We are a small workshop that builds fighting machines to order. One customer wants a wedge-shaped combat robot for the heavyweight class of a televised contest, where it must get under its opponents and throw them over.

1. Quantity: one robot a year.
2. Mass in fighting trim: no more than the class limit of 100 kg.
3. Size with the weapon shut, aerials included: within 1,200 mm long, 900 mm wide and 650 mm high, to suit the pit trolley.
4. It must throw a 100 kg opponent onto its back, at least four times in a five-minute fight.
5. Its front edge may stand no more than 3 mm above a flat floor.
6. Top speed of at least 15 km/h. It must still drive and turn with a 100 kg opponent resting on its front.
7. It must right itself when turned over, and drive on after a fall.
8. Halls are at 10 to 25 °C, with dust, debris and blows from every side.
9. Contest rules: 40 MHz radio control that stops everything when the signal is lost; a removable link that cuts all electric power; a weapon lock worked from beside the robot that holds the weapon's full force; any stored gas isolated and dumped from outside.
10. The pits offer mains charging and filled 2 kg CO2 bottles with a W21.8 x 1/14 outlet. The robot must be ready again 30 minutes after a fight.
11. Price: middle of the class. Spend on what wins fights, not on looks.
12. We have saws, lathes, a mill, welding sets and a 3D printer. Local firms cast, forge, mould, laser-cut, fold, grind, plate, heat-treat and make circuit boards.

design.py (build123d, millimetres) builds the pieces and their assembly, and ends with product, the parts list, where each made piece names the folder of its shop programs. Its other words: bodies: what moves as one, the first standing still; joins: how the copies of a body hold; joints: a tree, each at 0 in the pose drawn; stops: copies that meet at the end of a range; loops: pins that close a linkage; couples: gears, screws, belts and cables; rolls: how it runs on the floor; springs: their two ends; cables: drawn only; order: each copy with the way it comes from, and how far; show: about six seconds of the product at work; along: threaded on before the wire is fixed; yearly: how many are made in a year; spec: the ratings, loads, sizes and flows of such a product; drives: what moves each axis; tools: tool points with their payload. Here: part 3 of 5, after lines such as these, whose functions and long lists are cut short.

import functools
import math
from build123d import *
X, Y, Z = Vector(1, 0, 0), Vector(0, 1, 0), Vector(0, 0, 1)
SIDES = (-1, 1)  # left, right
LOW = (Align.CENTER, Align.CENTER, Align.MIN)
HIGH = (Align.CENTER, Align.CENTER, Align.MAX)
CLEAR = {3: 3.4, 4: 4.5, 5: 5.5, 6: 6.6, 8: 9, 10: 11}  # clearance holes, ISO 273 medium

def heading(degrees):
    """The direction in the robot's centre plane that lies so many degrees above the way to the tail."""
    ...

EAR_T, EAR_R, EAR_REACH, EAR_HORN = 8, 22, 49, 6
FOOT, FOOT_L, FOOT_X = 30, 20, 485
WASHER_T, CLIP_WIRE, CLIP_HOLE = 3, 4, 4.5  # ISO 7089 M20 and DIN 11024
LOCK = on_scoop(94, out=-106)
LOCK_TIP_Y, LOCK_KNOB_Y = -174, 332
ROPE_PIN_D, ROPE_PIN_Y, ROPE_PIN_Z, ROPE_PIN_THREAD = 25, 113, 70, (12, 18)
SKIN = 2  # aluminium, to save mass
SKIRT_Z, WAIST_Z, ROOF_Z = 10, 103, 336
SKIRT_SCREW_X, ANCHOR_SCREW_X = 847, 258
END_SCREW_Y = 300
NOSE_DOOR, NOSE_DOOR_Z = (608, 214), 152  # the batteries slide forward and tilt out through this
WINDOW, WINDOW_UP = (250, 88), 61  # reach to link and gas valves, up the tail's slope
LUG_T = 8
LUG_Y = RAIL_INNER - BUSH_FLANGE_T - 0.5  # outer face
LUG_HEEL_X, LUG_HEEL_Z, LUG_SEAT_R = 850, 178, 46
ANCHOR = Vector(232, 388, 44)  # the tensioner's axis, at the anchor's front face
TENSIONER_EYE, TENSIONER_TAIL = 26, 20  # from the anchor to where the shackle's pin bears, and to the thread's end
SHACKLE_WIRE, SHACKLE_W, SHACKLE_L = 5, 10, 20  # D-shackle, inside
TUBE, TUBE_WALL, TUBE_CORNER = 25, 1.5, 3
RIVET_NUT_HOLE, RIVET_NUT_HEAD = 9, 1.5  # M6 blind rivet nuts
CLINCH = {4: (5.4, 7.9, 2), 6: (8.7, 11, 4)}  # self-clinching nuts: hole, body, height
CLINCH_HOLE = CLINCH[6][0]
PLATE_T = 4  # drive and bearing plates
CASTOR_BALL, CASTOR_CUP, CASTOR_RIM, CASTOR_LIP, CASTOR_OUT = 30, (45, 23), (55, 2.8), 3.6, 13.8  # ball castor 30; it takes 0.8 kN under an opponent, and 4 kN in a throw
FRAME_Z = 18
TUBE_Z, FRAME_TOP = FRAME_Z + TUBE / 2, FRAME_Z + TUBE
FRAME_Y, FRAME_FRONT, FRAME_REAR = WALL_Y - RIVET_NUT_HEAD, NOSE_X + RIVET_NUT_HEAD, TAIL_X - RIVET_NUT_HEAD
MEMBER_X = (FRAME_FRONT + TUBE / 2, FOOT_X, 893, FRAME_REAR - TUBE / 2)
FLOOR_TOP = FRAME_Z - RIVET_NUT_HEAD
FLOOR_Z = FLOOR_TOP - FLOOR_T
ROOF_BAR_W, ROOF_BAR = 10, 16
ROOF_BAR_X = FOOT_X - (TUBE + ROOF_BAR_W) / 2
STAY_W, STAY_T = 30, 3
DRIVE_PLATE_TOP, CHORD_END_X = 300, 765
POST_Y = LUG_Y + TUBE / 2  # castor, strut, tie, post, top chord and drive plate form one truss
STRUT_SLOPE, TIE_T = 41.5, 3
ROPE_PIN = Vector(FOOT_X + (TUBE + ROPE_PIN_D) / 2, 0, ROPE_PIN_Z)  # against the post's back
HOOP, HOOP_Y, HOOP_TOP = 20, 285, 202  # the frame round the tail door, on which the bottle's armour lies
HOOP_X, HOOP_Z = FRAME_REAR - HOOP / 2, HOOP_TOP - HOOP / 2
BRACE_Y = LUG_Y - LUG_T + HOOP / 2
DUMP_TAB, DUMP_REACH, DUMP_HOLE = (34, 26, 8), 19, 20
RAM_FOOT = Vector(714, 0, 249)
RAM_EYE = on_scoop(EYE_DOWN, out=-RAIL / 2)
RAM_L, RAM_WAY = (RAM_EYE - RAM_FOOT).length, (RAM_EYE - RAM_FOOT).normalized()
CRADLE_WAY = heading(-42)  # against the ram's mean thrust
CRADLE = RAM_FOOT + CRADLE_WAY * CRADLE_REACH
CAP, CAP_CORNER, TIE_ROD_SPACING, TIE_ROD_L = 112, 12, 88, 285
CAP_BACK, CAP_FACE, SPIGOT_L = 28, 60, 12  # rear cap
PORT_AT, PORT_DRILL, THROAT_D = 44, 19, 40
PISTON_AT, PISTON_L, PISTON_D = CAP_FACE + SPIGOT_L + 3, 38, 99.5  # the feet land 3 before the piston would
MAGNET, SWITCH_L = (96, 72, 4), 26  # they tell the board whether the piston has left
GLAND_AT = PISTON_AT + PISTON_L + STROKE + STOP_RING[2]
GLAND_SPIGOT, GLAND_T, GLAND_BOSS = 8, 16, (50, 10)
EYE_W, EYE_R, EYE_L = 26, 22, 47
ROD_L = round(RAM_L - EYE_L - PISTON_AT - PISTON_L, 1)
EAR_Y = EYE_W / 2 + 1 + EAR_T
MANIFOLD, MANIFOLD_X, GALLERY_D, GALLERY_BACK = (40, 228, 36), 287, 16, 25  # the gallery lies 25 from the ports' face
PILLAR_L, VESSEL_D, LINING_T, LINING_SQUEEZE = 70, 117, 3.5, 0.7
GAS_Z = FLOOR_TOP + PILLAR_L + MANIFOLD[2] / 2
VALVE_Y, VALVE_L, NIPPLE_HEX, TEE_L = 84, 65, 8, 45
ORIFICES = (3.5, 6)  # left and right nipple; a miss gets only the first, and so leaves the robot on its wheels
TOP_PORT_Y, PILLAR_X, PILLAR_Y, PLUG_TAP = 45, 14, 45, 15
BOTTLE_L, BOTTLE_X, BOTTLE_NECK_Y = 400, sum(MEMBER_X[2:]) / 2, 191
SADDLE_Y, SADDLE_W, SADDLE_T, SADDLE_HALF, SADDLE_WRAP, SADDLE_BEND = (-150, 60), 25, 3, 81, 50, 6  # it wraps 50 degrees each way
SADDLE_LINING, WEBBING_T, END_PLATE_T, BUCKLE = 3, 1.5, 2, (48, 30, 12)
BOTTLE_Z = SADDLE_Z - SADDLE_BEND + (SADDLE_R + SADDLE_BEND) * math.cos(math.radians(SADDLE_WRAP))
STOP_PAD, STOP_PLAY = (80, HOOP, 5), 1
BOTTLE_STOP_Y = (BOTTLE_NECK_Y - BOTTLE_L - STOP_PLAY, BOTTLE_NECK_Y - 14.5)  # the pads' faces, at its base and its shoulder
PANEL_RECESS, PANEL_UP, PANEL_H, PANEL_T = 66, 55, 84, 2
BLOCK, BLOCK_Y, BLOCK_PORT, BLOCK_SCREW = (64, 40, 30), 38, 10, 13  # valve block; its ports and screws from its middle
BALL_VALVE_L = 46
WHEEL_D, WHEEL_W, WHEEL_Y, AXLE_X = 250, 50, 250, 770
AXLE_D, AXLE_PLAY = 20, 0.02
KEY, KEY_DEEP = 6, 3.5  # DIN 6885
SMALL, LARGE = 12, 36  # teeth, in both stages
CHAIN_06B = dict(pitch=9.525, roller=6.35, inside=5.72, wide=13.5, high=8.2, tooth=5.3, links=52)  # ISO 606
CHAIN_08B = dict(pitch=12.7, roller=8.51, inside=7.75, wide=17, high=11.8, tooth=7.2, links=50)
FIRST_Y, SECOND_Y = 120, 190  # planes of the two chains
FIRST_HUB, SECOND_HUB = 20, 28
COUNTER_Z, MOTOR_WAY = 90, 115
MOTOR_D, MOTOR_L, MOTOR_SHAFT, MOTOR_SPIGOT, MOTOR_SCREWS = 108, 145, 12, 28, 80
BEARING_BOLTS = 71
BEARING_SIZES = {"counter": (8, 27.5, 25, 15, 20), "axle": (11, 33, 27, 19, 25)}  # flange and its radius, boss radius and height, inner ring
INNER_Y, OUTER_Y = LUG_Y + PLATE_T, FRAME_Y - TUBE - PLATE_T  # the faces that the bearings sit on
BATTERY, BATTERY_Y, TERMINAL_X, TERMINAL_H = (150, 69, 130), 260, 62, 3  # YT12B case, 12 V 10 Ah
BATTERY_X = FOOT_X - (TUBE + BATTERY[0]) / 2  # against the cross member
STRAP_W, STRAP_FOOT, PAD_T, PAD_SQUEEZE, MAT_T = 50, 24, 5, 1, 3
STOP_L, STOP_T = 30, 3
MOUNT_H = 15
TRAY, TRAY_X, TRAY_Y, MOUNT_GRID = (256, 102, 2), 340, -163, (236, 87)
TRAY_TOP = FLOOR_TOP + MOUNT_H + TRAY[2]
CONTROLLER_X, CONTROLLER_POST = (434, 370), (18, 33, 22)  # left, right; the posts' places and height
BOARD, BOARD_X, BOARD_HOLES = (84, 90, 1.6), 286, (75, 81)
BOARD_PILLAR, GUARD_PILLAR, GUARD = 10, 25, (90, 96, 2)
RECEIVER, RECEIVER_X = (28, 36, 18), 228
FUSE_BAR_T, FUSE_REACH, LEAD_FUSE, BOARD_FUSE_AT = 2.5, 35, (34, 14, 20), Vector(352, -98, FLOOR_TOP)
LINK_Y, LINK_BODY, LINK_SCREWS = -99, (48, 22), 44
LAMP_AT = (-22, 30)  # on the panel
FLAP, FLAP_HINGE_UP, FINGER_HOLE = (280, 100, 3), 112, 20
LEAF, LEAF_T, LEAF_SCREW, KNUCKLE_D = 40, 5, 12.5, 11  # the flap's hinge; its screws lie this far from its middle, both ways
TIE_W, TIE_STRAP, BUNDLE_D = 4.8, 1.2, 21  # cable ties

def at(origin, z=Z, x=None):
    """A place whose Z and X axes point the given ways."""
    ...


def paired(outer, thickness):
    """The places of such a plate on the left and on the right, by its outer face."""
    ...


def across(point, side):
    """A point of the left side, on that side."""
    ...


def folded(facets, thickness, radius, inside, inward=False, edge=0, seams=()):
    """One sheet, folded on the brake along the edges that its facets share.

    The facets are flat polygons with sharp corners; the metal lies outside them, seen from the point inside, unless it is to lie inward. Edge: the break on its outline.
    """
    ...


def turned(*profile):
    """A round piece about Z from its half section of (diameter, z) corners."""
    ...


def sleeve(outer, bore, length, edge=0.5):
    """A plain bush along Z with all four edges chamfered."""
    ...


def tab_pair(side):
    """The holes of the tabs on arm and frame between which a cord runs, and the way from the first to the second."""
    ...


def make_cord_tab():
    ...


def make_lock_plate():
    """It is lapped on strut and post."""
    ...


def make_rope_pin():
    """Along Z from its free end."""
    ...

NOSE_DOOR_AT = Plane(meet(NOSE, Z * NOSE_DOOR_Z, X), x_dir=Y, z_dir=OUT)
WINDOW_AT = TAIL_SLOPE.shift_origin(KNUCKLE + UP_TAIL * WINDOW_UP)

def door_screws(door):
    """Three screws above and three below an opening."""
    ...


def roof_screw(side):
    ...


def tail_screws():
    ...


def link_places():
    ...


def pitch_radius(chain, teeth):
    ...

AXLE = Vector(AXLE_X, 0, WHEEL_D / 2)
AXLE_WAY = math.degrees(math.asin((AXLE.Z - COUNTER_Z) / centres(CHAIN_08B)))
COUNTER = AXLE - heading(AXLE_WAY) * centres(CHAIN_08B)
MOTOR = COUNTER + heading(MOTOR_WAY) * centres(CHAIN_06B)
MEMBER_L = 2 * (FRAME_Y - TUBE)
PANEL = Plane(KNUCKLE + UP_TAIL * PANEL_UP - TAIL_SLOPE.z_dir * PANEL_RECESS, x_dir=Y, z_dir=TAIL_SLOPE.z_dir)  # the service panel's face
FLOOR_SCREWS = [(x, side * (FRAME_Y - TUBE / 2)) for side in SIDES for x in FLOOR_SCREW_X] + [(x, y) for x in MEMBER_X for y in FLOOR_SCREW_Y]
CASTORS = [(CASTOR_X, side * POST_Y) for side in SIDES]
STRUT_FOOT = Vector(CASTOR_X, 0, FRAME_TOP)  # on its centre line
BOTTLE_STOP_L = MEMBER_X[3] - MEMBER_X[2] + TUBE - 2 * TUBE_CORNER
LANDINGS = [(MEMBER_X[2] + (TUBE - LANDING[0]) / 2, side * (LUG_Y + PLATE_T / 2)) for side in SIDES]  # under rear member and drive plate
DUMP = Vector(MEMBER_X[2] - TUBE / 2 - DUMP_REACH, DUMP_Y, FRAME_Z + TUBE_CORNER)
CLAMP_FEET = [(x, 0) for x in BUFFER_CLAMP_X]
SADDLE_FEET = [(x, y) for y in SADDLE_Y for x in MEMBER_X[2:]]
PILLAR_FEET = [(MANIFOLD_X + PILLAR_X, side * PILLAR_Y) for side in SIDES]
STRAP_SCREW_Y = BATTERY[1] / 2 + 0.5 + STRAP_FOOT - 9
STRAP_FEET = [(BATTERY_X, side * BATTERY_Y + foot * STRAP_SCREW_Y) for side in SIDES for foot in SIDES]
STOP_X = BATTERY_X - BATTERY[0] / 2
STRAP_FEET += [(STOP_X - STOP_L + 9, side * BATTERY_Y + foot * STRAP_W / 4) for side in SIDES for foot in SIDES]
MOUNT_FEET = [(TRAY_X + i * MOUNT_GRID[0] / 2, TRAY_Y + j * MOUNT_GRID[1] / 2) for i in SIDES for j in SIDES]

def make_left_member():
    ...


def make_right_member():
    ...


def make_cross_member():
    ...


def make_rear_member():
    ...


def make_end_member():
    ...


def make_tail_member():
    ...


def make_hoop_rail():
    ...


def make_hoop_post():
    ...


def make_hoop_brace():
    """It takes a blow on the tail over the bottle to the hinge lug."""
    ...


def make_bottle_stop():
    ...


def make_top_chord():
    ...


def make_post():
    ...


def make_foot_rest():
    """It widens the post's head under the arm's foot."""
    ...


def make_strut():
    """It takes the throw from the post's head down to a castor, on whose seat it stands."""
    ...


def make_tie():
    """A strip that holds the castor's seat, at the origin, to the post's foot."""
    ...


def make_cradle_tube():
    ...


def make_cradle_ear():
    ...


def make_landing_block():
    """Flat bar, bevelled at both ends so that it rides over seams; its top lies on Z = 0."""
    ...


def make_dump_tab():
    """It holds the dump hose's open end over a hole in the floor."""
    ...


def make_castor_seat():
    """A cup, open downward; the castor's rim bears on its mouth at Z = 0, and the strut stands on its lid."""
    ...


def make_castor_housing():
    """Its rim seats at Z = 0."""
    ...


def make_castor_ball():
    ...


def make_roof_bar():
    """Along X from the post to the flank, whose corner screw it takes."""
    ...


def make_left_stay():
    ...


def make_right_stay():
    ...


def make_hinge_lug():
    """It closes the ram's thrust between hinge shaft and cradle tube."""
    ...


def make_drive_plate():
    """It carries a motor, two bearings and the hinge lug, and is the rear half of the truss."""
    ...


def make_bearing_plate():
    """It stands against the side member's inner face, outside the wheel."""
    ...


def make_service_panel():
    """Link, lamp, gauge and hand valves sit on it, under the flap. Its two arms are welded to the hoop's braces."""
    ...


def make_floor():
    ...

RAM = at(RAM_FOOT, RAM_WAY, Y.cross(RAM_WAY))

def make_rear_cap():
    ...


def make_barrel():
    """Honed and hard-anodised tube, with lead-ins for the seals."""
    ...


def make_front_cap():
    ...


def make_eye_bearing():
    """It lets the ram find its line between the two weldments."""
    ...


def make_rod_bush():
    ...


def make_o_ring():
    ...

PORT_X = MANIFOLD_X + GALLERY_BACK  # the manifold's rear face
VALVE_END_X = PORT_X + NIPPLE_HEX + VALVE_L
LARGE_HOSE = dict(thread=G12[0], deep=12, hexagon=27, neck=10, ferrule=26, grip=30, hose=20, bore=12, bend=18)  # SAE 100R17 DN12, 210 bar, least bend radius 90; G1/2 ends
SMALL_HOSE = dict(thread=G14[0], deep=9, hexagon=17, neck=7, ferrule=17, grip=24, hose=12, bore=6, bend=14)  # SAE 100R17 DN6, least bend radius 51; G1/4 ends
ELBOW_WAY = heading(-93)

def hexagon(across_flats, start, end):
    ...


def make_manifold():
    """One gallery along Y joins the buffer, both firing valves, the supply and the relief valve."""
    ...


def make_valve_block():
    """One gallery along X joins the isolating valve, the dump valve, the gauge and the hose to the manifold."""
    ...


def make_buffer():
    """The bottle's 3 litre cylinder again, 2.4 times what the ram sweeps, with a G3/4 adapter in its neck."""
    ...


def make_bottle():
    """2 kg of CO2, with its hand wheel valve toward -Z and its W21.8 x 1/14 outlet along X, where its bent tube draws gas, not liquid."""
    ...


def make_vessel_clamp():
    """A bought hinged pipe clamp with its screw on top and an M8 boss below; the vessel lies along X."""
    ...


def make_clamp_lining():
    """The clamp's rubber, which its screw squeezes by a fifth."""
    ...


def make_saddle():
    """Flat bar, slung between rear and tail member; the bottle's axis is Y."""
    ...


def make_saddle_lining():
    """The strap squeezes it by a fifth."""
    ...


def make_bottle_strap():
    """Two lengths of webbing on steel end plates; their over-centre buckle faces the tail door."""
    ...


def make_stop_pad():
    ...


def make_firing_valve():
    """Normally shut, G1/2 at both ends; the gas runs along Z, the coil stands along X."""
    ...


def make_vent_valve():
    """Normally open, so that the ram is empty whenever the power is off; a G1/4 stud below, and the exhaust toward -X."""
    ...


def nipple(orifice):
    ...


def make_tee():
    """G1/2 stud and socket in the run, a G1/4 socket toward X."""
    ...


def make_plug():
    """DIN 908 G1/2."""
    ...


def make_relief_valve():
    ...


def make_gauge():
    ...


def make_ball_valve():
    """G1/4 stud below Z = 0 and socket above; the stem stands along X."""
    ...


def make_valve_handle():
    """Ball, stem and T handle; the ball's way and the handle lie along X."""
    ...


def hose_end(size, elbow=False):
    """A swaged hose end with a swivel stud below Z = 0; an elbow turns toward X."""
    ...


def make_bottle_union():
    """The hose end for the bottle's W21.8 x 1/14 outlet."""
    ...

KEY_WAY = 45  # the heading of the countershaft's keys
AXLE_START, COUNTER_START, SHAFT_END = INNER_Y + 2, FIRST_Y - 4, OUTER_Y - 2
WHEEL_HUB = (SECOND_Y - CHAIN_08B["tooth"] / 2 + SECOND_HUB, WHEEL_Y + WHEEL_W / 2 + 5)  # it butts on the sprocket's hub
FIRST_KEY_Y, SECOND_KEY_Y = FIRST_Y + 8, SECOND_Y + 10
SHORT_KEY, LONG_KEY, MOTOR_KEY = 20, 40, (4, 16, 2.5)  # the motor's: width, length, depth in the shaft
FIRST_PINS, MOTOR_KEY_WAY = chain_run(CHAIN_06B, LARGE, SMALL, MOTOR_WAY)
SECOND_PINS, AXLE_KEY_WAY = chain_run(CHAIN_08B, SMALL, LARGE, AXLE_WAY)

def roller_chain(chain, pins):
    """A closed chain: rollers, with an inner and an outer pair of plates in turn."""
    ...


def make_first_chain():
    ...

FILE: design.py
def make_second_chain():
    return roller_chain(CHAIN_08B, SECOND_PINS)


def keyed_bore(bore, key, screw_z):
    """A bore along Z with its keyway toward X and an M6 set screw toward Y."""
    with BuildPart() as cut:
        with BuildSketch():
            Circle(bore / 2)
            Rectangle(bore / 2 + key / 2 - 0.2, key, align=(Align.MIN, Align.CENTER))
        extrude(amount=100, both=True)
        with Locations(at((0, 0, screw_z), Y)):
            Cylinder(6 / 2, 24, align=LOW)
    return cut.part


def sprocket(chain, teeth, bore, key, hub, length):
    """Teeth to ISO 606 about Z = 0, a gap and the keyway toward X; the large ones are drilled light."""
    t, r, seat = chain["tooth"] / 2, pitch_radius(chain, teeth), 0.505 * chain["roller"] + 0.05
    tip, lean = r + 0.3 * chain["roller"], math.radians(68 - 45 / teeth)
    end = Vector(r - seat * math.cos(lean), seat * math.sin(lean))
    top = end + Vector(math.sin(lean), math.cos(lean)) * 0.62 * chain["roller"]
    with BuildPart() as wheel:
        add(turned((0, -t), (2 * r - chain["roller"], -t), (2 * tip, -t / 2), (2 * tip, t / 2), (2 * r - chain["roller"], t), (hub, t), (hub, length - t), (0, length - t)))
        with BuildSketch(mode=Mode.PRIVATE) as gap:
            with BuildLine():
                ThreePointArc(end, (r - seat, 0), (end.X, -end.Y))
                Polyline((end.X, -end.Y), (top.X, -top.Y), (tip + 2, -top.Y), (tip + 2, top.Y), top, end)
            make_face()
        with BuildSketch():
            with PolarLocations(0, teeth):
                add(gap.sketch)
            if teeth == LARGE:
                with PolarLocations((r - chain["pitch"] + hub / 2) / 2 + 1, 6):
                    Circle(round((r - chain["pitch"] - hub / 2) / 2 - 2))
        extrude(amount=t, both=True, mode=Mode.SUBTRACT)
        add(keyed_bore(bore, key, length - t - 6), mode=Mode.SUBTRACT)
    return wheel.part


SPROCKETS = {  # chain, teeth, bore, key, hub, length
    "Motor sprocket": (CHAIN_06B, SMALL, MOTOR_SHAFT, MOTOR_KEY[0], 25, FIRST_HUB),
    "Countershaft sprocket": (CHAIN_06B, LARGE, AXLE_D, KEY, 36, FIRST_HUB),
    "Countershaft pinion": (CHAIN_08B, SMALL, AXLE_D, KEY, 34, SECOND_HUB),
    "Axle sprocket": (CHAIN_08B, LARGE, AXLE_D, KEY, 38, SECOND_HUB)}


def keyed_shaft(start, keys):
    """Along Z as it lies out from the centre plane, with keyways toward X."""
    d = AXLE_D - AXLE_PLAY
    with BuildPart() as shaft:
        add(turned((0, 0), (d - 2, 0), (d, 1), (d, SHAFT_END - start - 1), (d - 2, SHAFT_END - start), (0, SHAFT_END - start)))
        for y, length in keys:
            with BuildSketch(Plane((AXLE_D / 2 - KEY_DEEP, 0, y - start), x_dir=Z, z_dir=X)):
                SlotOverall(length, KEY)
            extrude(amount=KEY, mode=Mode.SUBTRACT)
    return shaft.part


AXLE_KEYS, COUNTER_KEYS = ((SECOND_KEY_Y, SHORT_KEY), (WHEEL_Y, LONG_KEY)), ((FIRST_KEY_Y, SHORT_KEY), (SECOND_KEY_Y, SHORT_KEY))


def make_axle():
    return keyed_shaft(AXLE_START, AXLE_KEYS)


def make_countershaft():
    return keyed_shaft(COUNTER_START, COUNTER_KEYS)


def key(width, length):
    """DIN 6885 form A."""
    with BuildPart() as bar:
        with BuildSketch():
            SlotOverall(length, width)
        extrude(amount=width)
    return bar.part


def make_wheel_centre():
    inner, outer, rim, half = WHEEL_HUB[0] - WHEEL_Y, WHEEL_HUB[1] - WHEEL_Y, WHEEL_D - 50, WHEEL_W / 2
    with BuildPart() as centre:
        add(turned((0, inner), (42, inner), (46, -4), (rim - 12, -3), (rim - 8, -half), (rim, -half), (rim, half), (rim - 8, half), (rim - 12, 3), (46, 4), (42, outer), (0, outer)))
        with PolarLocations(60, 6, 0):
            Hole(22)
        add(keyed_bore(AXLE_D, KEY, inner + 6), mode=Mode.SUBTRACT)
    return centre.part


def make_tyre():
    with BuildPart() as tyre:
        with BuildSketch():
            Circle(WHEEL_D / 2)
            Circle(WHEEL_D / 2 - 25, mode=Mode.SUBTRACT)
        extrude(amount=WHEEL_W / 2, both=True)
        fillet(tyre.edges().filter_by(GeomType.CIRCLE).group_by(SortBy.RADIUS)[-1], 8)
    return tyre.part


def bearing_housing(flange, r, boss, high, _):
    """An oval flange unit, with its outer ring and seals."""
    with BuildPart() as housing:
        with BuildSketch():
            with BuildLine():
                ear_r = 9.5
                lean = math.degrees(math.acos((r - ear_r) / (BEARING_BOLTS / 2)))
                for turn in (0, 180):
                    Line(Vector(r, 0).rotate(Axis.Z, turn + lean), (Vector(BEARING_BOLTS / 2, 0) + Vector(ear_r, 0).rotate(Axis.Z, lean)).rotate(Axis.Z, turn))
                    Line(Vector(r, 0).rotate(Axis.Z, turn - lean), (Vector(BEARING_BOLTS / 2, 0) + Vector(ear_r, 0).rotate(Axis.Z, -lean)).rotate(Axis.Z, turn))
                    CenterArc(Vector(BEARING_BOLTS / 2, 0).rotate(Axis.Z, turn), ear_r, turn - lean, 2 * lean)
                    CenterArc((0, 0), r, turn + lean, 180 - 2 * lean)
            make_face()
            with GridLocations(BEARING_BOLTS, 0, 2, 1):
                Circle(CLEAR[8] / 2, mode=Mode.SUBTRACT)
        extrude(amount=flange)
        Cylinder(boss, high, align=LOW)
        add(turned((0, 0), (42, 0), (42, 2), (28.1, 2), (28.1, high - 1), (42, high - 1), (42, high), (0, high)), mode=Mode.SUBTRACT)
    return housing.part


def grub_seats(shaft):
    return [Rot(0, 0, turn) * at((AXLE_D / 2 - AXLE_PLAY / 2 + 4, 0, BEARING_SIZES[shaft][-1] - 1.5), X) for turn in (90, 210)]


def bearing_ring(shaft):
    """The unit's long inner ring; two M4 grub screws lock it on the shaft."""
    with BuildPart() as ring:
        add(Pos(0, 0, 2) * sleeve(28, AXLE_D, BEARING_SIZES[shaft][-1]))
        with Locations(*grub_seats(shaft)):
            Cylinder(4 / 2, 12, mode=Mode.SUBTRACT)
    return ring.part


MOTOR_POSTS = (70, 96)  # terminal studs, from the motor's face


def make_motor():
    """Its face lies on Z = 0, its screws on X and its terminals toward Y."""
    with BuildPart() as motor:
        add(turned((MOTOR_SHAFT + 0.1, -3), (MOTOR_SPIGOT, -3), (MOTOR_SPIGOT, 0), (MOTOR_D - 4, 0), (MOTOR_D, 2), (MOTOR_D, 16), (MOTOR_D - 2, 16), (MOTOR_D - 2, MOTOR_L - 26), (MOTOR_D, MOTOR_L - 26),
                   (MOTOR_D, MOTOR_L - 10), (MOTOR_D - 16, MOTOR_L - 5), (40, MOTOR_L - 5), (36, MOTOR_L), (0, MOTOR_L), (0, MOTOR_L - 12), (MOTOR_SHAFT + 0.1, MOTOR_L - 12)))
        with GridLocations(MOTOR_SCREWS, 0, 2, 1):
            Cylinder(8 / 2, 14, align=LOW, mode=Mode.SUBTRACT)
        with Locations(*[at((0, MOTOR_D / 2 - 3, z), Y) for z in MOTOR_POSTS]):
            Cylinder(7, 7, align=LOW)
            Cylinder(3, 16, align=LOW)
    return motor.part


def make_motor_shaft():
    tip = FIRST_Y - 4 - INNER_Y
    with BuildPart() as shaft:
        add(turned((0, tip), (MOTOR_SHAFT - 1, tip), (MOTOR_SHAFT, tip + 0.5), (MOTOR_SHAFT, MOTOR_L - 12.1), (0, MOTOR_L - 12.1)))
        with BuildSketch(Plane((MOTOR_SHAFT / 2 - MOTOR_KEY[2], 0, FIRST_KEY_Y - INNER_Y), x_dir=Z, z_dir=X)):
            SlotOverall(MOTOR_KEY[1], MOTOR_KEY[0])
        extrude(amount=MOTOR_KEY[0], mode=Mode.SUBTRACT)
    return shaft.part


# ================================================================ electrics
CONTROLLER_FEET = [(x, TRAY_Y + side * CONTROLLER_POST[1]) for x in CONTROLLER_X for side in SIDES]
BOARD_FEET = [(BOARD_X + i * BOARD_HOLES[0] / 2, TRAY_Y + j * BOARD_HOLES[1] / 2) for i in SIDES for j in SIDES]
BOARD_Z = TRAY_TOP + BOARD_PILLAR
GUARD_Z = BOARD_Z + BOARD[2] + GUARD_PILLAR
BUNDLE_UP = TUBE / 2 + TIE_STRAP + BUNDLE_D / 2
STRAP_H = MAT_T + BATTERY[2] + PAD_T - PAD_SQUEEZE


def make_battery():
    with BuildPart() as battery:
        with BuildSketch():
            RectangleRounded(*BATTERY[:2], 4)
        extrude(amount=BATTERY[2])
        with Locations(*[(side * TERMINAL_X, 0, BATTERY[2]) for side in SIDES]):
            Cylinder(7, TERMINAL_H, align=LOW)
        with Locations(*[(side * TERMINAL_X, 0, BATTERY[2] + TERMINAL_H) for side in SIDES]):
            Cylinder(6 / 2, 12, align=HIGH, mode=Mode.SUBTRACT)  # M6
    return battery.part


def make_battery_strap():
    half = BATTERY[1] / 2 + 0.5
    line = [(-half - STRAP_FOOT, SKIN), (-half - SKIN, SKIN), (-half - SKIN, STRAP_H + SKIN)]
    with BuildPart() as strap:
        with BuildSketch(Plane.YZ) as section:
            inside = [(-half, STRAP_H), (-half, 0), (-half - STRAP_FOOT, 0)]
            Polygon(*inside, *line, *[(-y, z) for y, z in (inside + line)[::-1]], align=None)
            for y, z, radius in ((half, 0, 2 * SKIN), (half + SKIN, SKIN, SKIN), (half, STRAP_H, SKIN), (half + SKIN, STRAP_H + SKIN, 2 * SKIN)):
                fillet(section.vertices().filter_by(lambda v: abs(abs(v.X) - y) + abs(v.Y - z) < 0.01), radius)
        extrude(amount=STRAP_W / 2, both=True)
        with GridLocations(0, 2 * STRAP_SCREW_Y, 1, 2):
            Cylinder(CLINCH_HOLE / 2, 3 * SKIN, mode=Mode.SUBTRACT)
    return strap.part


def make_battery_stop():
    """An angle whose upstand bears on the battery's front end."""
    corner = [Vector(0, side * STRAP_W / 2, 0) for side in SIDES]
    with BuildPart() as stop:
        add(folded([[*corner, *(p + way * STOP_L for p in corner[::-1])] for way in (-X, Z)], STOP_T, STOP_T, inside=Z - X, inward=True))
        with Locations(*[(9 - STOP_L, side * STRAP_W / 4) for side in SIDES]):
            Hole(CLINCH_HOLE / 2)
    return stop.part


def make_battery_pad():
    """The strap squeezes it by a fifth."""
    with BuildPart() as pad:
        with BuildSketch():
            RectangleRounded(STRAP_W, BATTERY[1] - 8, 3)
        extrude(amount=PAD_T)
    return pad.part


def make_battery_mat():
    """It cushions the battery's case when the robot lands."""
    with BuildPart() as mat:
        with BuildSketch():
            RectangleRounded(BATTERY[0] - 4, BATTERY[1] - 2, 4)
        extrude(amount=MAT_T)
    return mat.part


def make_tray():
    with BuildPart() as tray:
        with BuildSketch():
            RectangleRounded(*TRAY[:2], 5)
            for hole, feet in ((CLEAR[4], MOUNT_FEET), (CLINCH[4][0], CONTROLLER_FEET), (CLEAR[3], BOARD_FEET)):
                with Locations(*[(x - TRAY_X, y - TRAY_Y) for x, y in feet]):
                    Circle(hole / 2, mode=Mode.SUBTRACT)
        extrude(amount=TRAY[2])
    return tray.part


def make_board_guard():
    with BuildPart() as guard:
        with BuildSketch():
            RectangleRounded(*GUARD[:2], 5)
            with GridLocations(*BOARD_HOLES, 2, 2):
                Circle(CLEAR[3] / 2, mode=Mode.SUBTRACT)
        extrude(amount=GUARD[2])
    return guard.part


def make_weapon_board():
    """5 V supply, drive mixer, failsafe and the three valve switches."""
    with BuildPart() as board:
        with BuildSketch():
            Rectangle(*BOARD[:2])
            with GridLocations(*BOARD_HOLES, 2, 2):
                Circle(1.6, mode=Mode.SUBTRACT)
        extrude(amount=BOARD[2])
    return board.part


def make_rubber_mount():
    with BuildPart() as mount:
        add(turned((0, 5), (4, 5), (4, 0), (15, 0), (15, 1.5), (14, 3), (14, MOUNT_H - 3), (15, MOUNT_H - 1.5), (15, MOUNT_H), (4, MOUNT_H), (4, MOUNT_H - 5), (0, MOUNT_H - 5)))
    return mount.part


def make_controller():
    """A fan-cooled speed controller: battery posts toward Y, motor posts toward -Y, the signal socket toward -X."""
    x, y, high = CONTROLLER_POST
    with BuildPart() as controller:
        with BuildSketch():
            RectangleRounded(54, 78, 3)
            with GridLocations(0, 2 * y, 1, 2):
                Circle(CLEAR[4] / 2, mode=Mode.SUBTRACT)
        extrude(amount=3)
        Box(54, 54, 30, align=LOW)
        with GridLocations(2 * x, 2 * y, 2, 2):
            Cylinder(4.5, high, align=LOW)
        with BuildSketch(Plane.XY.offset(30)):  # the fan's frame, hub and struts
            RectangleRounded(40, 40, 3)
            Circle(19, mode=Mode.SUBTRACT)
            Circle(9)
            with PolarLocations(14, 7):
                Rectangle(11, 3, rotation=25)
        extrude(amount=11)
        with Locations((-23, -20, 30)):
            Box(4, 9, 6, align=LOW)
    return controller.part


def make_receiver():
    with BuildPart() as receiver:
        Box(*RECEIVER, align=LOW)
        chamfer(receiver.edges().group_by(Axis.Z)[-1], 1)
        with Locations((RECEIVER[0] / 2, 0, RECEIVER[2])):  # the servo sockets
            Box(18, RECEIVER[1] - 10, 10, mode=Mode.SUBTRACT)
    return receiver.part


def make_fuse():
    """A 150 A cube fuse on its bar, which is screwed to the battery's plus terminal at the origin."""
    with BuildPart() as fuse:
        with BuildSketch():
            with Locations((0, FUSE_REACH / 2)):
                SlotCenterToCenter(FUSE_REACH, 19, rotation=90)
            Circle(CLEAR[6] / 2, mode=Mode.SUBTRACT)
        extrude(amount=FUSE_BAR_T)
        with Locations((0, FUSE_REACH, 0)):
            Box(21, 21, 20, align=LOW)
            add(hexagon(13, 20, 29))
            Cylinder(4, 36, align=LOW)
    return fuse.part


def make_lead_fuse():
    """A 7.5 A blade fuse in a lidded holder; its leads leave along X."""
    with BuildPart() as holder:
        with BuildSketch():
            RectangleRounded(*LEAD_FUSE[:2], 3)
        extrude(amount=LEAD_FUSE[2])
        chamfer(holder.edges().group_by(Axis.Z)[-1], 1.5)
    return holder.part


def make_link_socket():
    with BuildPart() as socket:
        with BuildSketch():
            RectangleRounded(LINK_BODY[0] + 4, LINK_SCREWS + 12, 4)
            with GridLocations(0, LINK_SCREWS, 1, 2):
                Circle(CLEAR[4] / 2, mode=Mode.SUBTRACT)
        extrude(amount=3)
        Box(*LINK_BODY, 40, align=HIGH)
        Box(LINK_BODY[0] - 5, LINK_BODY[1] - 5, 36, mode=Mode.SUBTRACT)
    return socket.part


def make_link():
    """A plug whose two poles are bridged by a loop of 16 mm2 cable."""
    with BuildPart() as link:
        Box(LINK_BODY[0] - 5, LINK_BODY[1] - 5, 17, align=HIGH)
        Box(*LINK_BODY, 24, align=LOW)
        with BuildLine(Plane.XZ) as loop:
            FilletPolyline((-13, 24), (-13, 52), (13, 52), (13, 24), radius=12)
        with BuildSketch(Plane.XY.offset(24)):
            with Locations((-13, 0)):
                Circle(4)
        sweep(path=loop.line)
    return link.part


def make_lamp():
    return turned((0, -24), (11.2, -24), (12, -23.6), (12, 0), (14, 0), (14, 1.3), (12.6, 2), (8, 2), (6, 3.5), (0, 3.5))


def panel_nut(thread):
    with BuildPart() as nut:
        add(hexagon(thread + 3, 0, 2.5))
        Hole(thread / 2 + 0.03)
    return nut.part


def make_cable_tie():
    """Two ties: one round a tube along X, and one through it round a bundle along Y."""
    with BuildPart() as tie:
        with BuildSketch(Plane.YZ):
            RectangleRounded(TUBE + 2 * TIE_STRAP, TUBE + 2 * TIE_STRAP, TUBE_CORNER + TIE_STRAP)
            RectangleRounded(TUBE, TUBE, TUBE_CORNER, mode=Mode.SUBTRACT)
        with BuildSketch(Plane.XZ):
            with Locations((0, BUNDLE_UP + 0.2)):
                Circle(BUNDLE_D / 2 + TIE_STRAP)
                Circle(BUNDLE_D / 2, mode=Mode.SUBTRACT)
        extrude(amount=TIE_W / 2, both=True)
    return tie.part


def pillar(thread, across_flats, length, stud=0):
    """A hexagon spacer, tapped at its top and, unless it has a stud below, right through."""
    with BuildPart() as spacer:
        add(hexagon(across_flats, 0, length))
        if stud:
            Cylinder(thread / 2, stud, align=HIGH)
        with Locations((0, 0, length)):
            Cylinder(thread / 2, 3 * thread if stud else length, align=HIGH, mode=Mode.SUBTRACT)
    return spacer.part


# ================================================================ standard fasteners
BUTTON_HEADS = {3: (5.7, 1.65, 2), 4: (7.6, 2.2, 2.5), 5: (9.5, 2.75, 3), 6: (10.5, 3.3, 4), 8: (14, 4.4, 5)}  # ISO 7380: head, height, key
NUTS = {4: (7, 3.2, 5), 6: (10, 5.2, 7), 8: (13, 6.8, 9.2), 10: (16, 8.4, 11.4)}  # ISO 10511: across flats, height of the hexagon and in all
WASHERS = {8: (8.4, 16, 1.6), 10: (10.5, 20, 2), 12: (13, 37, 3), 20: (21, 37, WASHER_T)}  # ISO 7089; the M12 is the large one, ISO 7093


@functools.cache
def button_screw(d, length):
    head, high, socket = BUTTON_HEADS[d]
    with BuildPart() as screw:
        with BuildSketch(Plane.XZ):
            with BuildLine():
                Polyline((0.2 * head, high), (0, high), (0, -length), (0.4 * d, -length), (d / 2, 0.1 * d - length), (d / 2, 0), (head / 2, 0), (head / 2, 0.15 * high))
                RadiusArc((head / 2, 0.15 * high), (0.2 * head, high), -0.6 * head)
            make_face()
        revolve(axis=Axis.Z)
        add(hexagon(socket, 0.4 * high, high), mode=Mode.SUBTRACT)
    return screw.part


@functools.cache
def cap_screw(length):
    """ISO 4762 M8."""
    with BuildPart() as screw:
        add(turned((0, -length), (6.8, -length), (8, 0.6 - length), (8, 0), (13, 0), (13, 7.2), (11.6, 8), (0, 8)))
        add(hexagon(6, 3.6, 8), mode=Mode.SUBTRACT)
    return screw.part


@functools.cache
def make_rope_screw():
    """ISO 4017 M12 x 16."""
    with BuildPart() as screw:
        add(turned((0, -16), (10.8, -16), (12, -15.4), (12, 0), (0, 0)))
        add(hexagon(18, 0, 7.5))
    return screw.part


@functools.cache
def make_leaf_screw():
    """ISO 10642 M4 x 16."""
    with BuildPart() as screw:
        add(turned((0, -16), (3.2, -16), (4, -15.6), (4, -2.48), (8.96, 0), (0, 0)))
        add(hexagon(2.5, -1.5, 0), mode=Mode.SUBTRACT)
    return screw.part


@functools.cache
def set_screw(d, length):
    """ISO 4026."""
    with BuildPart() as screw:
        add(turned((0, -length), (0.8 * d, -length), (d, 0.1 * d - length), (d, 0), (0, 0)))
        add(hexagon(d / 2, -0.4 * length, 0), mode=Mode.SUBTRACT)
    return screw.part


@functools.cache
def lock_nut(d):
    across_flats, high, whole = NUTS[d]
    with BuildPart() as nut:
        add(hexagon(across_flats, 0, high))
        with Locations((0, 0, high)):
            Cone(0.47 * across_flats, 0.4 * across_flats, whole - high, align=LOW)
        Hole(d / 2)
    return nut.part


@functools.cache
def washer(d):
    bore, outer, thick = WASHERS[d]
    return turned((bore, 0), (outer, 0), (outer, thick), (bore, thick))


@functools.cache
def make_rivet_nut():
    return turned((7.2, RIVET_NUT_HEAD), (13, RIVET_NUT_HEAD), (13, 0), (RIVET_NUT_HOLE, 0), (RIVET_NUT_HOLE, -14), (6, -14), (6, -7.5), (7.2, -7.5))


@functools.cache
def clinch_nut(d):
    hole, body, high = CLINCH[d]
    return turned((d, -0.9), (hole, -0.9), (hole, 0), (body, 0), (body, high), (d, high))


# ================================================================ places
def outward(point, y, side, x=X):
    """A place at that distance from the centre plane, whose Z points away from it."""
    return at(point + Y * side * y, Y * side, x)


def along_ram(distance):
    return RAM * Pos(0, 0, distance)


def from_below(feet, z=FLOOR_Z):
    return [at((x, y, z), -Z) for x, y in feet]


def standing(feet, z):
    return [Pos(x, y, z) for x, y in feet]


def behind(place, depth=0):
    """The place of a nut on the far side of what a screw at that place goes through."""
    return place * at((0, 0, -depth), -Z)


def tab_place(hole, way, side):
    return at(hole, way.cross(Y), Y * side)


TABS = [(side, *tab_pair(side)) for side in SIDES]
HOOKS = [at(top, way, way.cross(Y)) for _, top, _, way in TABS] + [at(bottom, -way, Y.cross(way)) for _, _, bottom, way in TABS]
STRUTS = [at(STRUT_FOOT + Y * side * POST_Y, heading(90 + STRUT_SLOPE), heading(STRUT_SLOPE)) for side in SIDES]
CABLE_TIES = [strut * Pos(197, 0, 0) for strut in STRUTS] + [at((MEMBER_X[1], y, TUBE_Z), Z, -Y) for y in (-78, -54)]  # the last two keep heavy and thin leads apart
CASTOR_BALLS = [at((x, y, CASTOR_BALL / 2), Y) for x, y in CASTORS]
SKIRT_NUTS = [at((SKIRT_SCREW_X, side * FRAME_Y, TUBE_Z), Y * side) for side in SIDES] + [at((x, side * END_SCREW_Y, TUBE_Z), X * way) for x, way in ((FRAME_FRONT, -1), (FRAME_REAR, 1)) for side in SIDES]
ANCHOR_NUTS = [at((ANCHOR_SCREW_X, side * FRAME_Y, TUBE_Z), Y * side) for side in SIDES]
NOSE_SCREWS = [NOSE_DOOR_AT.location * hole for hole in door_screws(NOSE_DOOR)]
SADDLE_NUTS = standing(SADDLE_FEET, FRAME_TOP)

SADDLES = [Pos(BOTTLE_X, y, BOTTLE_Z) for y in SADDLE_Y]
STOP_PADS = [at((BOTTLE_X, y + side * STOP_PAD[2], FRAME_TOP + HOOP / 2), -Y * side, X) for side, y in zip(SIDES, BOTTLE_STOP_Y)]
ROPE_PINS = [outward(ROPE_PIN, ROPE_PIN_Y, side) for side in SIDES]
LOCK_BAR = at(LOCK + Y * LOCK_TIP_Y, Y, X)
FLAP_HINGE = WINDOW_AT.location * Pos(0, FLAP_HINGE_UP - WINDOW_UP, SKIN + FLAP[2] + KNUCKLE_D / 2)
LEAF_BACKS = [FLAP_HINGE * Pos(side * LEAF_SCREW, way * LEAF_SCREW, -KNUCKLE_D / 2) for way in (1, -1) for side in SIDES]  # on the tail, on the flap
TENSIONERS = [across(Vector(ANCHOR.X, -ANCHOR.Y, ANCHOR.Z), side) for side in SIDES]
PIN_WAYS = [X.cross(Plane(link_places()[end]).y_dir).normalized() for end in (0, -1)]
SHACKLES = [at(point - X * (TENSIONER_EYE - SHACKLE_WIRE / 2), way * math.copysign(1, way.Y * point.Y), X) for point, way in zip(TENSIONERS, PIN_WAYS)]

PISTON_FACE = RAM_L - EYE_L - ROD_L - PISTON_L
TIE_RODS = [along_ram(GLAND_AT + GLAND_SPIGOT + GLAND_T) * corner for corner in GridLocations(TIE_ROD_SPACING, TIE_ROD_SPACING, 2, 2)]
RAM_ELBOWS = [outward(RAM_FOOT + RAM_WAY * PORT_AT, CAP / 2, side, ELBOW_WAY) for side in SIDES]
FIRING_VALVES = [at((PORT_X + NIPPLE_HEX, side * VALVE_Y, GAS_Z), X, Z) for side in SIDES]
VALVE_ENDS = [at((VALVE_END_X + more, side * VALVE_Y, GAS_Z), X, Z) for side, more in zip(SIDES, (0, TEE_L))]
VENT_VALVE = at((VALVE_END_X + 20, VALVE_Y, GAS_Z + 20), Z, -X)
TOP_PORTS = [Pos(MANIFOLD_X, side * TOP_PORT_Y, GAS_Z + MANIFOLD[2] / 2) for side in SIDES]  # relief valve, supply
BOTTLE = at((BOTTLE_X, BOTTLE_NECK_Y, BOTTLE_Z), -Y, Z)
BOTTLE_OUTLET = BOTTLE * at((34, 0, -24), X)
VESSEL_CLAMPS = standing(CLAMP_FEET, GAS_Z)
VALVE_BLOCK = PANEL.location * Pos(BLOCK_Y, 0, 0)
BALL_VALVES = [VALVE_BLOCK * at((side * BLOCK[0] / 2, 0, BLOCK[2] / 2), X * side, Z) for side in SIDES]  # dump, isolating
HANDLES = [valve * at((0, 0, BALL_VALVE_L / 2), X, way) for valve, way in zip(BALL_VALVES, (Y, Z))]  # shut, open
BLOCK_ENDS = [BALL_VALVES[1] * Pos(0, 0, BALL_VALVE_L), VALVE_BLOCK * at((BLOCK_PORT, 0, 0), -Z)]
DUMP_ELBOW, DUMP_END = BALL_VALVES[0] * at((0, 0, BALL_VALVE_L), Z, -X), Pos(DUMP + Z * DUMP_TAB[2])
LINK_SOCKET, LAMP = (PANEL.location * Pos(*point, 0) for point in ((LINK_Y, 0), LAMP_AT))
CYLINDER_SWITCH = along_ram(PISTON_AT + PISTON_L + MAGNET[2] / 2)
LINK_BOLTS = [LINK_SOCKET * Pos(0, side * LINK_SCREWS / 2, 3) for side in SIDES]

MOTOR_KEYED, COUNTER_KEYED, AXLE_KEYED = heading(MOTOR_KEY_WAY), heading(KEY_WAY), heading(AXLE_KEY_WAY)
MOTORS = [outward(MOTOR, INNER_Y, side, heading(MOTOR_WAY + side * 90)) for side in SIDES]
SPROCKET_SEATS = dict(zip(SPROCKETS, ((MOTOR, FIRST_Y, MOTOR_KEYED), (COUNTER, FIRST_Y, COUNTER_KEYED), (COUNTER, SECOND_Y, COUNTER_KEYED), (AXLE, SECOND_Y, AXLE_KEYED))))
BEARINGS = {name: [at(shaft + Y * side * y, Y * side * way, X) for side in SIDES for y, way in ((INNER_Y, 1), (OUTER_Y, -1))] for name, shaft in (("axle", AXLE), ("counter", COUNTER))}
BEARING_BOLT_PLACES = [unit * Pos(way * BEARING_BOLTS / 2, 0, 0) for units in BEARINGS.values() for unit in units for way in SIDES]
GRUB_SCREWS = [unit * seat for shaft, units in BEARINGS.items() for unit in units for seat in grub_seats(shaft)]
MOTOR_BOLT_PLACES = [motor * Pos(way * MOTOR_SCREWS / 2, 0, 0) for motor in MOTORS for way in SIDES]


def on_shafts(shaft, y, keyed):
    return [outward(shaft, y, side, keyed) for side in SIDES]


def keys_on(shaft, y, keyed, floor=AXLE_D / 2 - KEY_DEEP):
    return [at(shaft + Y * side * y + keyed * floor, keyed, Y) for side in SIDES]


def set_screws(places, bore, z):
    """Their tips bear on the shaft."""
    return [place * at((0, (bore - (AXLE_PLAY if bore == AXLE_D else 0)) / 2 + 8, z), Y) for place in places]


def hub_screw_z(name):
    chain, *_, length = SPROCKETS[name]
    return length - chain["tooth"] / 2 - 6


WHEEL_SCREW_Z = WHEEL_HUB[0] - WHEEL_Y + 6
HUB_SCREWS = [p for name, seat in SPROCKET_SEATS.items() for p in set_screws(on_shafts(*seat), SPROCKETS[name][2], hub_screw_z(name))]
HUB_SCREWS += set_screws(on_shafts(AXLE, WHEEL_Y, AXLE_KEYED), AXLE_D, WHEEL_SCREW_Z)
RECEIVERS = [(RECEIVER_X, TRAY_Y + side * (RECEIVER[1] / 2 + 1)) for side in SIDES]
BATTERIES = [(BATTERY_X, side * BATTERY_Y) for side in SIDES]
TERMINAL_Z = FLOOR_TOP + MAT_T + BATTERY[2] + TERMINAL_H
TERMINALS = standing([(x + end * TERMINAL_X, y) for x, y in BATTERIES for end in SIDES], TERMINAL_Z)
FUSE = TERMINALS[1]  # the left battery's plus

if __name__ == "__main__":
    assembly = Compound(children=[
        Pos(FRAME_FRONT, TUBE / 2 - FRAME_Y, TUBE_Z) * make_left_member(),  # Left member-1
        Pos(FRAME_FRONT, FRAME_Y - TUBE / 2, TUBE_Z) * make_right_member(),  # Right member-1
        at((MEMBER_X[0], -MEMBER_L / 2, TUBE_Z), Z, Y) * make_end_member(),  # End member-1
        at((MEMBER_X[1], -MEMBER_L / 2, TUBE_Z), Z, Y) * make_cross_member(),  # Cross member-1
        at((MEMBER_X[2], -MEMBER_L / 2, TUBE_Z), Z, Y) * make_rear_member(),  # Rear member-1
        at((MEMBER_X[3], -MEMBER_L / 2, TUBE_Z), Z, Y) * make_tail_member(),  # Tail member-1
        *[at((FOOT_X, side * POST_Y, FRAME_TOP), X, Z) * make_post() for side in SIDES],  # Post
        *[at((FOOT_X, side * (POST_Y + TUBE / 2), ROOF_Z - TUBE / 2), Z, Y * side) * make_foot_rest() for side in SIDES],  # Foot rest
        *[at((ROOF_BAR_X, side * LUG_Y, ROOF_Z - ROOF_BAR / 2), Z, Y * side) * make_roof_bar() for side in SIDES],  # Roof bar
        *[place * make_strut() for place in STRUTS],  # Strut
        *[place * make_tie() for place in standing(CASTORS, FRAME_Z)],  # Tie
        *[Pos(FOOT_X + TUBE / 2, side * POST_Y, DRIVE_PLATE_TOP + TUBE / 2) * make_top_chord() for side in SIDES],  # Top chord
        *[place * make_lock_plate() for place in paired(LUG_Y, PLATE_T)],  # Lock plate
        *[place * make_rope_pin() for place in ROPE_PINS],  # Rope pin
        at((HOOP_X, -HOOP_Y, HOOP_Z), Z, Y) * make_hoop_rail(),  # Hoop rail-1
        *[at((HOOP_X, side * (HOOP_Y - HOOP / 2), FRAME_TOP), X, Z) * make_hoop_post() for side in SIDES],  # Hoop post
        *[Pos(LUG_HEEL_X, side * BRACE_Y, HOOP_Z) * make_hoop_brace() for side in SIDES],  # Hoop brace
        *[place * Pos(-BOTTLE_STOP_L / 2, 0, -HOOP / 2) * make_bottle_stop() for place in STOP_PADS],  # Bottle stop
        Pos(DUMP) * make_dump_tab(),  # Dump tab-1
        *[place * make_landing_block() for place in standing(LANDINGS, FRAME_Z)],  # Landing block
        *[place * make_castor_seat() for place in standing(CASTORS, CASTOR_OUT)],  # Castor seat
        *[place * make_drive_plate() for place in paired(INNER_Y, PLATE_T)],  # Drive plate
        *[place * make_bearing_plate() for place in paired(OUTER_Y + PLATE_T, PLATE_T)],  # Bearing plate
        *[place * make_hinge_lug() for place in paired(LUG_Y, LUG_T)],  # Hinge lug
        at(CRADLE, Y) * make_cradle_tube(),  # Cradle tube-1
        *[at(RAM_FOOT + Y * y, Y, CRADLE_WAY) * make_cradle_ear() for y in (-EAR_Y, EAR_Y - EAR_T)],  # Cradle ear
        *[tab_place(hole, way, side) * make_cord_tab() for side, _, hole, way in TABS],  # Frame tab
        make_left_stay(),  # Left stay-1
        make_right_stay(),  # Right stay-1
        *[behind(roof_screw(side), STAY_T) * clinch_nut(6) for side in SIDES],  # Stay nut
        make_service_panel(),  # Service panel-1
        *[place * make_rivet_nut() for place in from_below(FLOOR_SCREWS, FRAME_Z) + SKIRT_NUTS + ANCHOR_NUTS + tail_screws() + SADDLE_NUTS],  # Rivet nut
        Pos(0, 0, FLOOR_Z) * make_floor(),  # Floor-1
        *[place * button_screw(6, 20) for place in from_below(FLOOR_SCREWS)],  # Floor screw
        *[place * make_castor_housing() for place in standing(CASTORS, CASTOR_OUT)],  # Castor housing
        *[place * make_castor_ball() for place in CASTOR_BALLS],  # Castor ball
        *[place * make_cable_tie() for place in CABLE_TIES],  # Cable tie

        *[place * make_axle() for place in on_shafts(AXLE, AXLE_START, AXLE_KEYED)],  # Axle
        *[place * make_countershaft() for place in on_shafts(COUNTER, COUNTER_START, COUNTER_KEYED)],  # Countershaft
        *[place * bearing_housing(*BEARING_SIZES["axle"]) for place in BEARINGS["axle"]],  # Axle bearing housing
        *[place * bearing_ring("axle") for place in BEARINGS["axle"]],  # Axle bearing ring
        *[place * bearing_housing(*BEARING_SIZES["counter"]) for place in BEARINGS["counter"]],  # Bearing housing
        *[place * bearing_ring("counter") for place in BEARINGS["counter"]],  # Bearing ring
        *[behind(place, PLATE_T) * washer(8) for place in BEARING_BOLT_PLACES + MOTOR_BOLT_PLACES],  # Drive washer
        *[behind(place, PLATE_T + WASHERS[8][2]) * cap_screw(30) for place in BEARING_BOLT_PLACES[:8]],  # Axle bearing screw
        *[behind(place, PLATE_T + WASHERS[8][2]) * cap_screw(25) for place in BEARING_BOLT_PLACES[8:]],  # Bearing screw
        *[unit * Pos(way * BEARING_BOLTS / 2, 0, BEARING_SIZES[shaft][0]) * lock_nut(8) for shaft, units in BEARINGS.items() for unit in units for way in SIDES],  # Bearing nut
        *[place * make_motor() for place in MOTORS],  # Motor
        *[place * make_motor_shaft() for place in on_shafts(MOTOR, INNER_Y, MOTOR_KEYED)],  # Motor shaft
        *[behind(place, PLATE_T + WASHERS[8][2]) * cap_screw(16) for place in MOTOR_BOLT_PLACES],  # Motor screw, thread lock
        *[place * key(*MOTOR_KEY[:2]) for place in keys_on(MOTOR, FIRST_KEY_Y, MOTOR_KEYED, MOTOR_SHAFT / 2 - MOTOR_KEY[2])],  # Motor key
        *[place * key(KEY, SHORT_KEY) for seat in ((COUNTER, FIRST_KEY_Y, COUNTER_KEYED), (COUNTER, SECOND_KEY_Y, COUNTER_KEYED), (AXLE, SECOND_KEY_Y, AXLE_KEYED)) for place in keys_on(*seat)],  # Sprocket key
        *[place * key(KEY, LONG_KEY) for place in keys_on(AXLE, WHEEL_Y, AXLE_KEYED)],  # Wheel key
        *[place * sprocket(*SPROCKETS["Motor sprocket"]) for place in on_shafts(*SPROCKET_SEATS["Motor sprocket"])],  # Motor sprocket
        *[place * sprocket(*SPROCKETS["Countershaft sprocket"]) for place in on_shafts(*SPROCKET_SEATS["Countershaft sprocket"])],  # Countershaft sprocket
        *[place * sprocket(*SPROCKETS["Countershaft pinion"]) for place in on_shafts(*SPROCKET_SEATS["Countershaft pinion"])],  # Countershaft pinion
        *[place * sprocket(*SPROCKETS["Axle sprocket"]) for place in on_shafts(*SPROCKET_SEATS["Axle sprocket"])],  # Axle sprocket
        *[place * make_wheel_centre() for place in on_shafts(AXLE, WHEEL_Y, AXLE_KEYED)],  # Wheel centre
        *[place * make_tyre() for place in on_shafts(AXLE, WHEEL_Y, AXLE_KEYED)],  # Tyre
        *[place * set_screw(6, 8) for place in HUB_SCREWS],  # Hub screw
        *[place * set_screw(4, 4) for place in GRUB_SCREWS],  # Grub screw
        *[at(COUNTER + Y * side * FIRST_Y, -Y, heading(MOTOR_WAY)) * make_first_chain() for side in SIDES],  # First chain
        *[at(COUNTER + Y * side * SECOND_Y, -Y, heading(AXLE_WAY)) * make_second_chain() for side in SIDES],  # Second chain

        Pos(MANIFOLD_X, 0, GAS_Z) * make_manifold(),  # Manifold-1
        *[place * pillar(6, 10, PILLAR_L, stud=10) for place in from_below(PILLAR_FEET, FLOOR_TOP + PILLAR_L)],  # Manifold pillar
        *[place * button_screw(6, 12) for place in from_below(PILLAR_FEET)],  # Pillar screw
        *[outward(Vector(MANIFOLD_X, 0, GAS_Z), MANIFOLD[1] / 2, side) * make_plug() for side in SIDES],  # Gallery plug
        TOP_PORTS[0] * make_relief_valve(),  # Relief valve-1
        *[place * hose_end(SMALL_HOSE, elbow=True) for place in (TOP_PORTS[1], DUMP_ELBOW)],  # Supply elbow
        FIRING_VALVES[0] * Pos(0, 0, -NIPPLE_HEX) * nipple(ORIFICES[0]),  # Nipple-1
        FIRING_VALVES[1] * Pos(0, 0, -NIPPLE_HEX) * nipple(ORIFICES[1]),  # Second nipple-1
        *[place * make_firing_valve() for place in FIRING_VALVES],  # Firing valve
        FIRING_VALVES[1] * Pos(0, 0, VALVE_L) * make_tee(),  # Tee-1
        VENT_VALVE * make_vent_valve(),  # Vent valve-1
        *[place * hose_end(LARGE_HOSE) for place in VALVE_ENDS],  # Ram hose end
        *[place * hose_end(LARGE_HOSE, elbow=True) for place in RAM_ELBOWS],  # Ram hose elbow
        at((PORT_X, 0, GAS_Z), X) * make_buffer(),  # Buffer-1
        BOTTLE * make_bottle(),  # Bottle-1
        BOTTLE_OUTLET * make_bottle_union(),  # Bottle union-1
        *[place * make_saddle() for place in SADDLES],  # Saddle
        *[place * make_saddle_lining() for place in SADDLES],  # Saddle lining
        *[place * make_bottle_strap() for place in SADDLES],  # Bottle strap
        *[place * Pos(0, 0, RIVET_NUT_HEAD + SADDLE_T + END_PLATE_T) * button_screw(6, 20) for place in SADDLE_NUTS],  # Saddle screw
        *[place * make_stop_pad() for place in STOP_PADS],  # Stop pad
        *[place * make_vessel_clamp() for place in VESSEL_CLAMPS],  # Vessel clamp
        *[place * make_clamp_lining() for place in VESSEL_CLAMPS],  # Clamp lining
        *[place * button_screw(8, 12) for place in from_below(CLAMP_FEET)],  # Clamp screw
        VALVE_BLOCK * make_valve_block(),  # Valve block-1
        *[behind(VALVE_BLOCK * Pos(-BLOCK_PORT, side * BLOCK_SCREW, 0), PANEL_T) * button_screw(6, 10) for side in SIDES],  # Block screw
        VALVE_BLOCK * Pos(-BLOCK_PORT, 0, BLOCK[2]) * make_gauge(),  # Gauge-1
        *[place * make_ball_valve() for place in BALL_VALVES],  # Ball valve
        *[place * make_valve_handle() for place in HANDLES],  # Valve handle
        *[place * hose_end(SMALL_HOSE) for place in BLOCK_ENDS + [DUMP_END]],  # Supply hose end

        *[place * make_battery_mat() for place in standing(BATTERIES, FLOOR_TOP)],  # Battery mat
        *[place * make_battery() for place in standing(BATTERIES, FLOOR_TOP + MAT_T)],  # Battery
        *[place * make_battery_pad() for place in standing(BATTERIES, FLOOR_TOP + STRAP_H - PAD_T)],  # Battery pad
        *[place * make_battery_strap() for place in standing(BATTERIES, FLOOR_TOP)],  # Battery strap
        *[Pos(STOP_X, y, FLOOR_TOP) * make_battery_stop() for _, y in BATTERIES],  # Battery stop
        *[place * button_screw(6, 10) for place in from_below(STRAP_FEET)],  # Strap screw
        *[place * clinch_nut(6) for place in standing(STRAP_FEET[:4], FLOOR_TOP + SKIN) + standing(STRAP_FEET[4:], FLOOR_TOP + STOP_T)],  # Strap nut
        *[place * make_rubber_mount() for place in standing(MOUNT_FEET, FLOOR_TOP)],  # Rubber mount
        *[place * button_screw(4, 6) for place in from_below(MOUNT_FEET)],  # Mount screw
        Pos(TRAY_X, TRAY_Y, TRAY_TOP - TRAY[2]) * make_tray(),  # Tray-1
        *[place * button_screw(4, 6) for place in standing(MOUNT_FEET, TRAY_TOP)],  # Tray screw
        *[Pos(x, TRAY_Y, TRAY_TOP) * make_controller() for x in CONTROLLER_X],  # Speed controller
        *[place * button_screw(4, 8) for place in standing(CONTROLLER_FEET, TRAY_TOP + 3)],  # Controller screw
        *[place * clinch_nut(4) for place in from_below(CONTROLLER_FEET, TRAY_TOP - TRAY[2])],  # Controller nut
        *[place * pillar(3, 5.5, BOARD_PILLAR) for place in standing(BOARD_FEET, TRAY_TOP)],  # Board pillar
        Pos(BOARD_X, TRAY_Y, BOARD_Z) * make_weapon_board(),  # Weapon board-1
        *[place * pillar(3, 5.5, GUARD_PILLAR, stud=6) for place in standing(BOARD_FEET, BOARD_Z + BOARD[2])],  # Guard pillar
        Pos(BOARD_X, TRAY_Y, GUARD_Z) * make_board_guard(),  # Board guard-1
        *[place * button_screw(3, 6) for place in from_below(BOARD_FEET, TRAY_TOP - TRAY[2]) + standing(BOARD_FEET, GUARD_Z + GUARD[2])],  # Board screw
        *[place * make_receiver() for place in standing(RECEIVERS, TRAY_TOP)],  # Receiver
        FUSE * make_fuse(),  # Fuse-1
        *[place * Pos(0, 0, FUSE_BAR_T * (place is FUSE)) * button_screw(6, 10) for place in TERMINALS],  # Terminal screw
        Pos(BOARD_FUSE_AT) * make_lead_fuse(),  # Lead fuse-1
        LINK_SOCKET * make_link_socket(),  # Link socket-1
        LINK_SOCKET * Pos(0, 0, 3) * make_link(),  # Link-1
        *[place * button_screw(4, 12) for place in LINK_BOLTS],  # Socket screw
        *[behind(place, 3 + PANEL_T) * lock_nut(4) for place in LINK_BOLTS],  # Socket nut
        LAMP * make_lamp(),  # Power lamp-1
        behind(LAMP, PANEL_T) * panel_nut(12),  # Lamp nut-1

        RAM * make_rear_cap(),  # Rear cap-1
        *[at(pin, Y) * make_eye_bearing() for pin in (RAM_FOOT, RAM_EYE)],  # Eye bearing
        along_ram(CAP_FACE + SPIGOT_L / 2) * make_o_ring(),  # O-ring-1
        along_ram(CAP_FACE) * make_barrel(),  # Barrel-1
        along_ram(GLAND_AT) * make_front_cap(),  # Front cap-1
        along_ram(GLAND_AT) * make_rod_bush(),  # Rod bush-1
